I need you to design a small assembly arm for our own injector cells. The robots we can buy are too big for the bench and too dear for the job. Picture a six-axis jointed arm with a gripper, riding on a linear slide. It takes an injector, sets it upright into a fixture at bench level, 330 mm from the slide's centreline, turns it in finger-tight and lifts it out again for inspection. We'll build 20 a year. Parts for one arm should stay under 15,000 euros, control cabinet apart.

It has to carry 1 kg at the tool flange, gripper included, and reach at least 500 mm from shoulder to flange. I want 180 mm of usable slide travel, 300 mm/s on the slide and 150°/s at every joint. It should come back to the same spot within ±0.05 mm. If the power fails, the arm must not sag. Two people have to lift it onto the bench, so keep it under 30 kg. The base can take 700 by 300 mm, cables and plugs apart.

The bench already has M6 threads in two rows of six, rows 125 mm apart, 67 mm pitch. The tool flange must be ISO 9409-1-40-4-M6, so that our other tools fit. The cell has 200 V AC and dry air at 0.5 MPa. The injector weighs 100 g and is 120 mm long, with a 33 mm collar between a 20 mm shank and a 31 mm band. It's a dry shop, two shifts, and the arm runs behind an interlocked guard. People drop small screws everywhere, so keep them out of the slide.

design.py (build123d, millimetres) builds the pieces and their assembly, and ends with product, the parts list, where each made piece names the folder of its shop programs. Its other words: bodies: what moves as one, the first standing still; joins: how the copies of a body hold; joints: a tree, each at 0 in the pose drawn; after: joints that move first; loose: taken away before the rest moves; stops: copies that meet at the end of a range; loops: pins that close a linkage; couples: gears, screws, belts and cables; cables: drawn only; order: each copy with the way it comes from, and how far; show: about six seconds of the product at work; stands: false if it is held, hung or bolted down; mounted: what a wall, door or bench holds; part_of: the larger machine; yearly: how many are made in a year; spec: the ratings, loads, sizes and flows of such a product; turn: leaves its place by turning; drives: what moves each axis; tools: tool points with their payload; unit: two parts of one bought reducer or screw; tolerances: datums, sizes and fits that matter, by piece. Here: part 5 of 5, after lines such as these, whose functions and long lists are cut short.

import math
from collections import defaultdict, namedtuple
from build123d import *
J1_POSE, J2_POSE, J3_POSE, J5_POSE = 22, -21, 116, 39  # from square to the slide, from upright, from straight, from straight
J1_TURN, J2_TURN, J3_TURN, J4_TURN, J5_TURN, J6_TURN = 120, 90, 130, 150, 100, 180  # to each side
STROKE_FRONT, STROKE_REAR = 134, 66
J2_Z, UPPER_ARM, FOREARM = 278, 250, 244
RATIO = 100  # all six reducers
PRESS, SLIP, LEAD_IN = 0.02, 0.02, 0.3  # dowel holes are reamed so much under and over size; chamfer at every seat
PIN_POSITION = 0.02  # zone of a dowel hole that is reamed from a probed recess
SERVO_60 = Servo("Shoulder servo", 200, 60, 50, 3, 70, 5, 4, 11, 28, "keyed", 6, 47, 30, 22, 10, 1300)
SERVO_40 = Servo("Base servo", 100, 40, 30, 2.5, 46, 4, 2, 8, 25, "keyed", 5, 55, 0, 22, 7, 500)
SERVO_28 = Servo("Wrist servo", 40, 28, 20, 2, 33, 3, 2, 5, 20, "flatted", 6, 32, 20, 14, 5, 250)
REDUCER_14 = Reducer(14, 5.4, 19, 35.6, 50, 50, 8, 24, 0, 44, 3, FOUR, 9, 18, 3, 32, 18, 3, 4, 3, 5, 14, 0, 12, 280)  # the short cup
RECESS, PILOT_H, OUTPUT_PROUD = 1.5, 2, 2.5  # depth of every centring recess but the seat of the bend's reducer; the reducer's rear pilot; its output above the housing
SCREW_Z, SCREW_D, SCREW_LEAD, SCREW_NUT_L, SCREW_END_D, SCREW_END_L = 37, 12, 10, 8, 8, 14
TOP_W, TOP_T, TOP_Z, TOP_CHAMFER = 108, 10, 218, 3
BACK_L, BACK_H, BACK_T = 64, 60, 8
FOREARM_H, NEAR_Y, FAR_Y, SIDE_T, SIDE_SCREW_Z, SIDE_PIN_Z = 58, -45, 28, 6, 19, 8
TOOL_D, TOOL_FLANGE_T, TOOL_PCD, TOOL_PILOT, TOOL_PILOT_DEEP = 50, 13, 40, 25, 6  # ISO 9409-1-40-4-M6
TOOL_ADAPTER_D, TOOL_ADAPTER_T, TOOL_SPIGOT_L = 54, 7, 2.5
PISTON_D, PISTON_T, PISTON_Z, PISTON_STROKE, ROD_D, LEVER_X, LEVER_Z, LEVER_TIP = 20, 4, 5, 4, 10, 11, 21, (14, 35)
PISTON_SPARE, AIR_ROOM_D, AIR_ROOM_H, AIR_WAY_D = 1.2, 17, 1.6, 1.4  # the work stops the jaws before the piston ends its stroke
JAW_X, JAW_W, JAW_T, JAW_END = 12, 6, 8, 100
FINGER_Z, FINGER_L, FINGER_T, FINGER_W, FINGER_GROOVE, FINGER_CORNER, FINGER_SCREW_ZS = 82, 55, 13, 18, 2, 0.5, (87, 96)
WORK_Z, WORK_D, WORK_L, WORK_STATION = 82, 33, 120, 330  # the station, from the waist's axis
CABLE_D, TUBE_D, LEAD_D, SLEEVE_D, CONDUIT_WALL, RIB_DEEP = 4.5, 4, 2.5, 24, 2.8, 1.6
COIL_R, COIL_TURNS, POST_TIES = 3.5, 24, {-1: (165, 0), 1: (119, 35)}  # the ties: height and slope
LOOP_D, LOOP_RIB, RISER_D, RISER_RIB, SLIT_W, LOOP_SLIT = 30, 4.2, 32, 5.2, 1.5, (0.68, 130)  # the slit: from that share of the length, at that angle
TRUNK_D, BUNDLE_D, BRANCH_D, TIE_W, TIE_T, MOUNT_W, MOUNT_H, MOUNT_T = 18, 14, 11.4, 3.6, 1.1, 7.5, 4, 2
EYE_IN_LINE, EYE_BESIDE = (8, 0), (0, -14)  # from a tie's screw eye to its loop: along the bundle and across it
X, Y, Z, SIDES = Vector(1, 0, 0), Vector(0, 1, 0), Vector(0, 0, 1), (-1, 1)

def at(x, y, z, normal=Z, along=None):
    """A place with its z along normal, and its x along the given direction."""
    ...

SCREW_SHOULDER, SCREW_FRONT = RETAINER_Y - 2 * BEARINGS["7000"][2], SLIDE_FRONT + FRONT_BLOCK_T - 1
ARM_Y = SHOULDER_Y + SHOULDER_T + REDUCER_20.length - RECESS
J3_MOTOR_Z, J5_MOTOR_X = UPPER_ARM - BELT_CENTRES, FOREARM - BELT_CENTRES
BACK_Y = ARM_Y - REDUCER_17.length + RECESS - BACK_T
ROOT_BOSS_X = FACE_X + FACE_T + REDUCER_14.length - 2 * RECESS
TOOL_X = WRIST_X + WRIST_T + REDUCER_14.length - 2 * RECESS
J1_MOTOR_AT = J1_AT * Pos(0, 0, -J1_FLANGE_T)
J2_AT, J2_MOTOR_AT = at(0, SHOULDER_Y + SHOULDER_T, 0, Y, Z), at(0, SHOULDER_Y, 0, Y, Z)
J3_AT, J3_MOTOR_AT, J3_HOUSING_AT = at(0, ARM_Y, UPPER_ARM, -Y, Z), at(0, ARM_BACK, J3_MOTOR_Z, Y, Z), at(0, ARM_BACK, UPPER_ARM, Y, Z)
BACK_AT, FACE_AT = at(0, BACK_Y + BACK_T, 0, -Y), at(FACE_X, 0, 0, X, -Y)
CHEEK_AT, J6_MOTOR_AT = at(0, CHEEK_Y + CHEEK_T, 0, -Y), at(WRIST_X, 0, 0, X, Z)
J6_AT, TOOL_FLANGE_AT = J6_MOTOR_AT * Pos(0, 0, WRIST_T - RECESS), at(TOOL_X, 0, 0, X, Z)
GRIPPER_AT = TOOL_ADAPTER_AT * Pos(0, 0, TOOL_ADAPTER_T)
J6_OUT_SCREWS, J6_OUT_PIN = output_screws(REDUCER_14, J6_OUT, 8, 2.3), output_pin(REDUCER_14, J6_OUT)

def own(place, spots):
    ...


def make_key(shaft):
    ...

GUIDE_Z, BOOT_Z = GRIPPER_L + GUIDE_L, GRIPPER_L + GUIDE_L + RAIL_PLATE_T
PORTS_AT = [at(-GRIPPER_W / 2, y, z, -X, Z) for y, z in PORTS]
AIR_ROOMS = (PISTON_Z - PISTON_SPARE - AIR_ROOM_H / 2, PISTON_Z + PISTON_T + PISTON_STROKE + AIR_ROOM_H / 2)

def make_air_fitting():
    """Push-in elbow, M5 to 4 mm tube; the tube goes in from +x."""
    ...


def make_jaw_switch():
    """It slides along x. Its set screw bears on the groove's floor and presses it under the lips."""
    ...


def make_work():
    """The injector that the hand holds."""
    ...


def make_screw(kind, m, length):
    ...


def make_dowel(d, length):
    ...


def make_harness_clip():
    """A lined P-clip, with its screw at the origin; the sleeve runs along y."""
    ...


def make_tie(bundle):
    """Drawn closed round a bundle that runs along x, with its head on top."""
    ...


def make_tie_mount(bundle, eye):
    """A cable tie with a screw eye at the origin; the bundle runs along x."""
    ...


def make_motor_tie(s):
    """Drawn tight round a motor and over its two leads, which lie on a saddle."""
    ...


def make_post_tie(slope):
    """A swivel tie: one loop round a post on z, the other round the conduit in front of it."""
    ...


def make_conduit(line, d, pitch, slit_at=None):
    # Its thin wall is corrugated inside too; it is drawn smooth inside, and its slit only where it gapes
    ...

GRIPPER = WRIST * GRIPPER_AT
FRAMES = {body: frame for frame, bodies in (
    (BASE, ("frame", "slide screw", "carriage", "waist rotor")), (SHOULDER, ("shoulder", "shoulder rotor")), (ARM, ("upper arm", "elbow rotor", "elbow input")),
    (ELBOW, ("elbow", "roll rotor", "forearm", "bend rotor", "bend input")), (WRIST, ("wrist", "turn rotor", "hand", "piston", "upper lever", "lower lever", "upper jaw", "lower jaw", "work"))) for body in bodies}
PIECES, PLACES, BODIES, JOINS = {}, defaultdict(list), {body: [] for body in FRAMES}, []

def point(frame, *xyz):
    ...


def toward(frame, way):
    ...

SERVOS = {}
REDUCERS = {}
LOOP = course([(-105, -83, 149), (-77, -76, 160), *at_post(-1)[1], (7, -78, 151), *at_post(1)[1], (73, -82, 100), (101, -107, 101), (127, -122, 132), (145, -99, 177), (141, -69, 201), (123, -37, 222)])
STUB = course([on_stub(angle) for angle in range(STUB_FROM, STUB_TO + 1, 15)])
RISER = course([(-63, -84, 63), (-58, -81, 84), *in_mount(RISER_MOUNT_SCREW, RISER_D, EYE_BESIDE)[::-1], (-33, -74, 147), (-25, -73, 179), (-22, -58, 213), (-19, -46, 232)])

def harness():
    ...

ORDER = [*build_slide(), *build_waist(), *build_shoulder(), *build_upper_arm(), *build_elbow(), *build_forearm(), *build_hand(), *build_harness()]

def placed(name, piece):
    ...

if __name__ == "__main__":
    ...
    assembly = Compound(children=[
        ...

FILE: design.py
        *placed("Air fitting", make_air_fitting()),  # Air fitting
        *placed("Jaw switch", make_jaw_switch()),  # Jaw switch
        *placed("Work", make_work()),  # Work
        *placed("Loop conduit", make_conduit(LOOP, LOOP_D, LOOP_RIB, LOOP_SLIT)),  # Loop conduit
        *placed("Shoulder conduit", make_conduit(STUB, LOOP_D, LOOP_RIB)),  # Shoulder conduit
        *placed("Riser conduit", make_conduit(RISER, RISER_D, RISER_RIB)),  # Riser conduit
        *placed("Harness clip", make_harness_clip()),  # Harness clip
        *placed("Loop mount", make_tie_mount(LOOP_D, EYE_IN_LINE)),  # Loop mount
        *placed("Riser mount", make_tie_mount(RISER_D, EYE_BESIDE)),  # Riser mount
        *placed("Harness mount", make_tie_mount(BUNDLE_D, EYE_IN_LINE)),  # Harness mount
        *placed("Side mount", make_tie_mount(BRANCH_D, EYE_IN_LINE)),  # Side mount
        *placed("Wrist mount", make_tie_mount(2 * CABLE_D, EYE_BESIDE)),  # Wrist mount
        *placed("Motor tie 60", make_motor_tie(SERVO_60)),  # Motor tie 60
        *placed("Motor tie 40", make_motor_tie(SERVO_40)),  # Motor tie 40
        *placed("Motor tie 28", make_motor_tie(SERVO_28)),  # Motor tie 28
        *placed("Left post tie", make_post_tie(POST_TIES[-1][1])),  # Left post tie
        *placed("Right post tie", make_post_tie(POST_TIES[1][1])),  # Right post tie
        *placed("Loop tie", make_tie(LOOP_D)),  # Loop tie
        *placed("Riser tie", make_tie(RISER_D)),  # Riser tie
        *placed("Shoulder tie", make_tie(TRUNK_D)),  # Shoulder tie
        *placed("Harness tie", make_tie(BUNDLE_D)),  # Harness tie
        *placed("Lead tie", make_tie(2 * CABLE_D - 0.4)),  # Lead tie
        *placed("Tube tie", make_tie(2 * TUBE_D - 0.4)),  # Tube tie
        *placed("Key 3x3x10", make_key(SERVO_40.shaft)),  # Key 3x3x10
        *placed("Key 4x4x16", make_key(SERVO_60.shaft)),  # Key 4x4x16
        *placed("Bench screw M6x20", make_screw("Bench screw", 6, 20)),  # Bench screw M6x20
        *placed("Button screw M3x6", make_screw("Button screw", 3, 6)),  # Button screw M3x6
        *placed("Button screw M3x8", make_screw("Button screw", 3, 8)),  # Button screw M3x8
        *placed("Button screw M3x10", make_screw("Button screw", 3, 10)),  # Button screw M3x10
        *placed("Button screw M4x10", make_screw("Button screw", 4, 10)),  # Button screw M4x10
        *placed("Button screw M4x16", make_screw("Button screw", 4, 16)),  # Button screw M4x16
        *placed("Countersunk screw M2.5x8", make_screw("Countersunk screw", 2.5, 8)),  # Countersunk screw M2.5x8
        *placed("Countersunk screw M3x10", make_screw("Countersunk screw", 3, 10)),  # Countersunk screw M3x10
        *placed("Dowel 3x8", make_dowel(3, 8)),  # Dowel 3x8
        *placed("Dowel 4x10", make_dowel(4, 10)),  # Dowel 4x10
        *placed("Dowel 5x12", make_dowel(5, 12)),  # Dowel 5x12
        *placed("Dowel 6x12", make_dowel(6, 12)),  # Dowel 6x12
        *placed("Screw M2.5x8", make_screw("Screw", 2.5, 8)),  # Screw M2.5x8
        *placed("Screw M2.5x12", make_screw("Screw", 2.5, 12)),  # Screw M2.5x12
        *placed("Screw M3x8", make_screw("Screw", 3, 8)),  # Screw M3x8
        *placed("Screw M3x10", make_screw("Screw", 3, 10)),  # Screw M3x10
        *placed("Screw M3x12", make_screw("Screw", 3, 12)),  # Screw M3x12
        *placed("Screw M3x14", make_screw("Screw", 3, 14)),  # Screw M3x14
        *placed("Screw M3x16", make_screw("Screw", 3, 16)),  # Screw M3x16
        *placed("Screw M4x5", make_screw("Screw", 4, 5)),  # Screw M4x5
        *placed("Screw M4x6", make_screw("Screw", 4, 6)),  # Screw M4x6
        *placed("Screw M4x10", make_screw("Screw", 4, 10)),  # Screw M4x10
        *placed("Screw M4x12", make_screw("Screw", 4, 12)),  # Screw M4x12
        *placed("Screw M4x16", make_screw("Screw", 4, 16)),  # Screw M4x16
        *placed("Screw M4x20", make_screw("Screw", 4, 20)),  # Screw M4x20
        *placed("Screw M4x30", make_screw("Screw", 4, 30)),  # Screw M4x30
        *placed("Screw M4x35", make_screw("Screw", 4, 35)),  # Screw M4x35
        *placed("Screw M5x10", make_screw("Screw", 5, 10)),  # Screw M5x10
        *placed("Screw M5x12", make_screw("Screw", 5, 12)),  # Screw M5x12
        *placed("Screw M5x16", make_screw("Screw", 5, 16)),  # Screw M5x16
        *placed("Screw M5x20", make_screw("Screw", 5, 20)),  # Screw M5x20
        *placed("Screw M6x12", make_screw("Screw", 6, 12)),  # Screw M6x12
        *placed("Screw M6x16", make_screw("Screw", 6, 16)),  # Screw M6x16
        *placed("Screw M6x20", make_screw("Screw", 6, 20)),  # Screw M6x20
        *placed("Screw M6x25", make_screw("Screw", 6, 25)),  # Screw M6x25
        *placed("Set screw M2x4", make_screw("Set screw", 2, 4)),  # Set screw M2x4
        *placed("Set screw M3x3", make_screw("Set screw", 3, 3)),  # Set screw M3x3
        *placed("Set screw M3x5", make_screw("Set screw", 3, 5)),  # Set screw M3x5
        *placed("Set screw M3x6", make_screw("Set screw", 3, 6)),  # Set screw M3x6
        *placed("Set screw M4x4", make_screw("Set screw", 4, 4)),  # Set screw M4x4
        *placed("Tapping screw 2.9x13", make_screw("Tapping screw", 2.9, 13)),  # Tapping screw 2.9x13
        *placed("Tapping screw 2.9x19", make_screw("Tapping screw", 2.9, 19)),  # Tapping screw 2.9x19
    ])


def joint(name, kind, on, moves, place, span=None):
    """About or along the z of a place in the link that carries it."""
    frame = FRAMES[on] * place
    return {"name": name, "type": kind, "on": on, "moves": moves, "at": point(frame, 0, 0, 0), "axis": toward(frame, Z), **({"range": span} if span else {})}


def swing(turn, pose=0):
    return [-turn - pose, turn - pose]


def geared(rotor, axis):
    """The wave generator turns against the output, whose axis is its own."""
    parts = REDUCERS[axis][1]
    return {"follows": rotor, "drive": axis, "ratio": -RATIO, "between": [parts[-1], parts[-2]], "unit": True}


def drive(axis, rated, peak, speed):
    s, _, _, motor = SERVOS[axis]
    return {"joint": axis, "by": motor.fixed + motor.moving, "rated": rated, "peak": peak, "speed": speed, "brake": bool(s.brake)}


def linkage(side, s):
    """The joints and pins between the piston and one jaw."""
    pin = toward(GRIPPER, Y)
    return ([joint(f"{side} lever", "hinge", "hand", f"{side} lever", GRIPPER_AT * at(s * LEVER_X, 0, LEVER_Z, Y * s), [-7, 20]), joint(f"{side} jaw", "slide", "hand", f"{side} jaw", GRIPPER_AT * at(s * JAW_X, 0, GUIDE_Z, X * s), [-1.6, 4.6])],
            [{"type": "slot", "between": [f"{side} lever", "piston"], "at": point(GRIPPER, 0, 0, LEVER_Z), "axis": pin, "along": toward(GRIPPER, X)},
             {"type": "slot", "between": [f"{side} jaw", f"{side} lever"], "at": point(GRIPPER, s * LEVER_TIP[0], 0, LEVER_TIP[1]), "axis": pin, "along": toward(GRIPPER, Z)}])


def over_station(height):
    """The three level axes' angles that hold the work upright, with its tip so high above the bench."""
    rise = height + TOOL_X + TOOL_FLANGE_T + TOOL_ADAPTER_T + WORK_Z + WORK_L - J2_Z
    fold = math.acos((WORK_STATION ** 2 + rise ** 2 - UPPER_ARM ** 2 - FOREARM ** 2) / (2 * UPPER_ARM * FOREARM))
    lean = math.atan2(WORK_STATION, rise) - math.atan2(FOREARM * math.sin(fold), UPPER_ARM + FOREARM * math.cos(fold))
    return {axis: round(math.degrees(angle) - pose, 1) for axis, angle, pose in (("shoulder", lean, J2_POSE), ("elbow", fold, J3_POSE), ("bend", math.pi - lean - fold, J5_POSE))}


(UPPER_JOINTS, UPPER_LOOPS), (LOWER_JOINTS, LOWER_LOOPS) = linkage("upper", 1), linkage("lower", -1)

product = {
    "name": "Compact six-axis assembly arm on a slide",
    "yearly": 20,
    "pieces": PIECES,
    "bodies": BODIES,
    "joins": JOINS,

    "joints": [
        joint("slide", "slide", "frame", "carriage", at(0, 0, SCREW_Z, Y), [-STROKE_FRONT, STROKE_REAR]),
        joint("waist", "hinge", "carriage", "shoulder", Pos(0, 0, TOP_Z), swing(J1_TURN, J1_POSE)),
        joint("shoulder", "hinge", "shoulder", "upper arm", at(0, ARM_Y, 0, Y), swing(J2_TURN, J2_POSE)),
        joint("elbow", "hinge", "upper arm", "elbow", at(0, BACK_Y + BACK_T, UPPER_ARM, Y), swing(J3_TURN, J3_POSE)),
        joint("roll", "hinge", "elbow", "forearm", at(ROOT_BOSS_X, 0, 0, X), swing(J4_TURN)),
        joint("bend", "hinge", "forearm", "wrist", at(FOREARM, 0, 0, Y), swing(J5_TURN, J5_POSE)),
        joint("turn", "hinge", "wrist", "hand", TOOL_FLANGE_AT, swing(J6_TURN)),
        joint("grip", "slide", "hand", "piston", GRIPPER_AT, [-PISTON_SPARE, PISTON_STROKE]),
        joint("slide screw", "hinge", "frame", "slide screw", at(0, SCREW_SHOULDER, SCREW_Z, Y)),
        joint("waist rotor", "hinge", "carriage", "waist rotor", J1_MOTOR_AT),
        joint("shoulder rotor", "hinge", "shoulder", "shoulder rotor", J2_MOTOR_AT),
        joint("elbow input", "hinge", "upper arm", "elbow input", J3_HOUSING_AT),
        joint("elbow rotor", "hinge", "upper arm", "elbow rotor", J3_MOTOR_AT),
        joint("roll rotor", "hinge", "elbow", "roll rotor", FACE_AT),
        joint("bend input", "hinge", "forearm", "bend input", at(FOREARM, NEAR_Y, 0, Y)),
        joint("bend rotor", "hinge", "forearm", "bend rotor", at(J5_MOTOR_X, NEAR_Y, 0, Y)),
        joint("turn rotor", "hinge", "wrist", "turn rotor", J6_MOTOR_AT),
        *UPPER_JOINTS, *LOWER_JOINTS,
        {**joint("work", "slide", "hand", "work", GRIPPER_AT * Pos(0, 0, WORK_Z), [0, FINGER_L + 10]), "loose": True, "after": {"grip": PISTON_STROKE}},  # it comes away only when the jaws open
    ],
    "loops": UPPER_LOOPS + LOWER_LOOPS,
    "stops": [  # the ranges of the six axes are the controller's; the hard stops of waist, shoulder and elbow lie beyond them
        {"joint": "slide", "at": -STROKE_FRONT, "between": ["Slide table-1", "Front buffer-1"]},
        {"joint": "slide", "at": STROKE_REAR, "between": ["Slide table-1", "Rear buffer-1"]},
        {"joint": "grip", "at": PISTON_STROKE, "between": ["Gripper piston-1", "Gripper body-1"]},
        {"joint": "grip", "at": -PISTON_SPARE, "between": ["Gripper piston-1", "Gripper body-1"]},
    ],
    "couples": [
        {"follows": "slide screw", "drive": "slide", "ratio": -360 / SCREW_LEAD, "between": ["Ball screw-1", "Ball nut-1"], "unit": True},
        geared("waist rotor", "waist"), geared("shoulder rotor", "shoulder"), geared("elbow input", "elbow"), geared("roll rotor", "roll"), geared("bend input", "bend"), geared("turn rotor", "turn"),
        {"follows": "elbow rotor", "drive": "elbow input", "between": ["Elbow pulley-2", "Elbow pulley-1"], "belt": "Elbow belt-1"},
        {"follows": "bend rotor", "drive": "bend input", "between": ["Bend pulley-1", "Bend input pulley-1"], "belt": "Bend belt-1"},
    ],
    "drives": [
        drive("slide", 180, 540, 300), drive("waist", 22, 54, 180), drive("shoulder", 40, 82, 150), drive("elbow", 22, 54, 180), drive("roll", 5.4, 19, 180), drive("bend", 5, 11, 180), drive("turn", 5.4, 19, 180),
        {"joint": "grip", "by": ["Gripper body-1", "Gripper piston-1"], "rated": 115, "peak": 155, "speed": 50},
    ],
    "tools": [{"on": "Tool flange-1", "at": point(GRIPPER, 0, 0, 0), "payload_kg": 1}],
    # The cabinet is left out. It holds the supplies, the drives, the controller and the safety relay:
    #   200 V AC, 6 A, behind a 10 A breaker and a residual current device: seven servo drives, through two contactors
    #   The stop button and the door switch of the cell's guard give a category 1 stop: the drives brake all seven axes under power, and after 0.3 s
    #     the safety relay opens the contactors and the brakes close. Without power, a relay in each drive shorts its motor through resistors, which
    #     also stops the waist and the slide; no weight pulls on these two. The door stays locked until all stands still, and the joints and
    #     the wrist's belt run only behind it
    #   24 V DC, 3 A, behind a 3.15 A fuse: five brakes (0.3 A each, one output for each), the home switch, the jaw switch, the door's lock and the gripper's valve
    #   5 V DC, 0.1 A from each drive: its motor's absolute encoder; a 3.6 V cell on the drive keeps the count of turns from the zero holes
    #   air, 0.5 MPa, through a check valve and a 5/2 valve with two solenoids, so that the jaws stay shut without current or supply: two 4 mm tubes to the gripper
    # Each motor has a power lead (4 x 0.34 mm2 with the earth, and 2 x 0.14 mm2 for the brake, thin-wall ETFE) and a shielded encoder lead
    #   (three pairs of 0.08 mm2: supply, data, cell), from its own drive:
    #   slide 100 W, 0.9 A, 2.7 A peak, by the slide's power connector (4 poles) and its encoder connector (6 used, the shield on its shell);
    #   the others by the arm's power connector (34 poles used) and signal connector (47 used):
    #   waist and elbow 100 W, 0.9 A, 2.7 A peak; shoulder 200 W, 1.5 A, 4.5 A peak; roll, bend and turn 40 W, 0.5 A, 1.5 A peak
    # At each motor the two plugs differ, and both leads are tied to the motor's own link before they cross an axis.
    # The cabinet's earth wire of 2.5 mm2 is bolted to the M6 stud in the connector plate, so that the plate, the connectors' shells and the base stay earthed
    #   with any plug drawn. A second wire of 2.5 mm2 bonds the pedestal to that plate. Each link is earthed by its motor's lead, through bare threads,
    #   and through serrated washers wherever a screw's head lies on anodising on that way.
    # The home switch and the jaw switch each have a lead, by the signal connector, to a 24 V input of the controller.
    "cables": harness(),
    "order": ORDER,
    "show": [
        {"move": {"slide": -110, "waist": -J1_POSE, **over_station(60)}, "seconds": 1.3},
        {"move": {"turn": 50, **over_station(2)}, "seconds": 0.7},
        {"move": {"grip": PISTON_STROKE}, "seconds": 0.2},
        {"move": {"turn": -20}, "seconds": 0.5},
        {"move": {"grip": 0}, "seconds": 0.2},
        {"move": {"turn": 50}, "seconds": 0.5},
        {"move": over_station(60), "seconds": 0.5},
        {"move": {"slide": -40, "waist": 12, "shoulder": 12, "elbow": -28, "roll": 40, "bend": -12, "turn": 0}, "seconds": 1.3},
        {"move": {"slide": 0, "waist": 0, "shoulder": 0, "elbow": 0, "roll": 0, "bend": 0}, "seconds": 1},
    ],
    "tolerances": {"Tool flange": {  # its recess is turned, and its dowel hole reamed in a later set-up
        "general": "ISO 2768-mK",
        "datums": [[0, 0, RECESS], [(REDUCER_14.out + SLIP) / 2, 0, RECESS / 2]],
        "features": [{"at": point(own(TOOL_FLANGE_AT, J6_OUT_PIN.spots)[0], 0, 0, -1), "size": "H7", "position": PIN_POSITION}]}},
    "stands": False,
    "part_of": "assembly cell",
    "mounted": ["Base plate-1"] + [copy for copy in BODIES["frame"] if copy.startswith("Bench screw")],
    "spec": {
        "grams": 23000,
        "volts": 200,
        "watts": 620,
        "mates": [["Tool flange-1", f"PCD {TOOL_PCD}"]],
        "flows": [{"of": "air", "bar": 5, "in": point(GRIPPER * port, 9, 0, 7), "out": point(GRIPPER, -7, 0, z), "bore": 1.2} for port, z in zip(PORTS_AT, AIR_ROOMS)],
    },
}
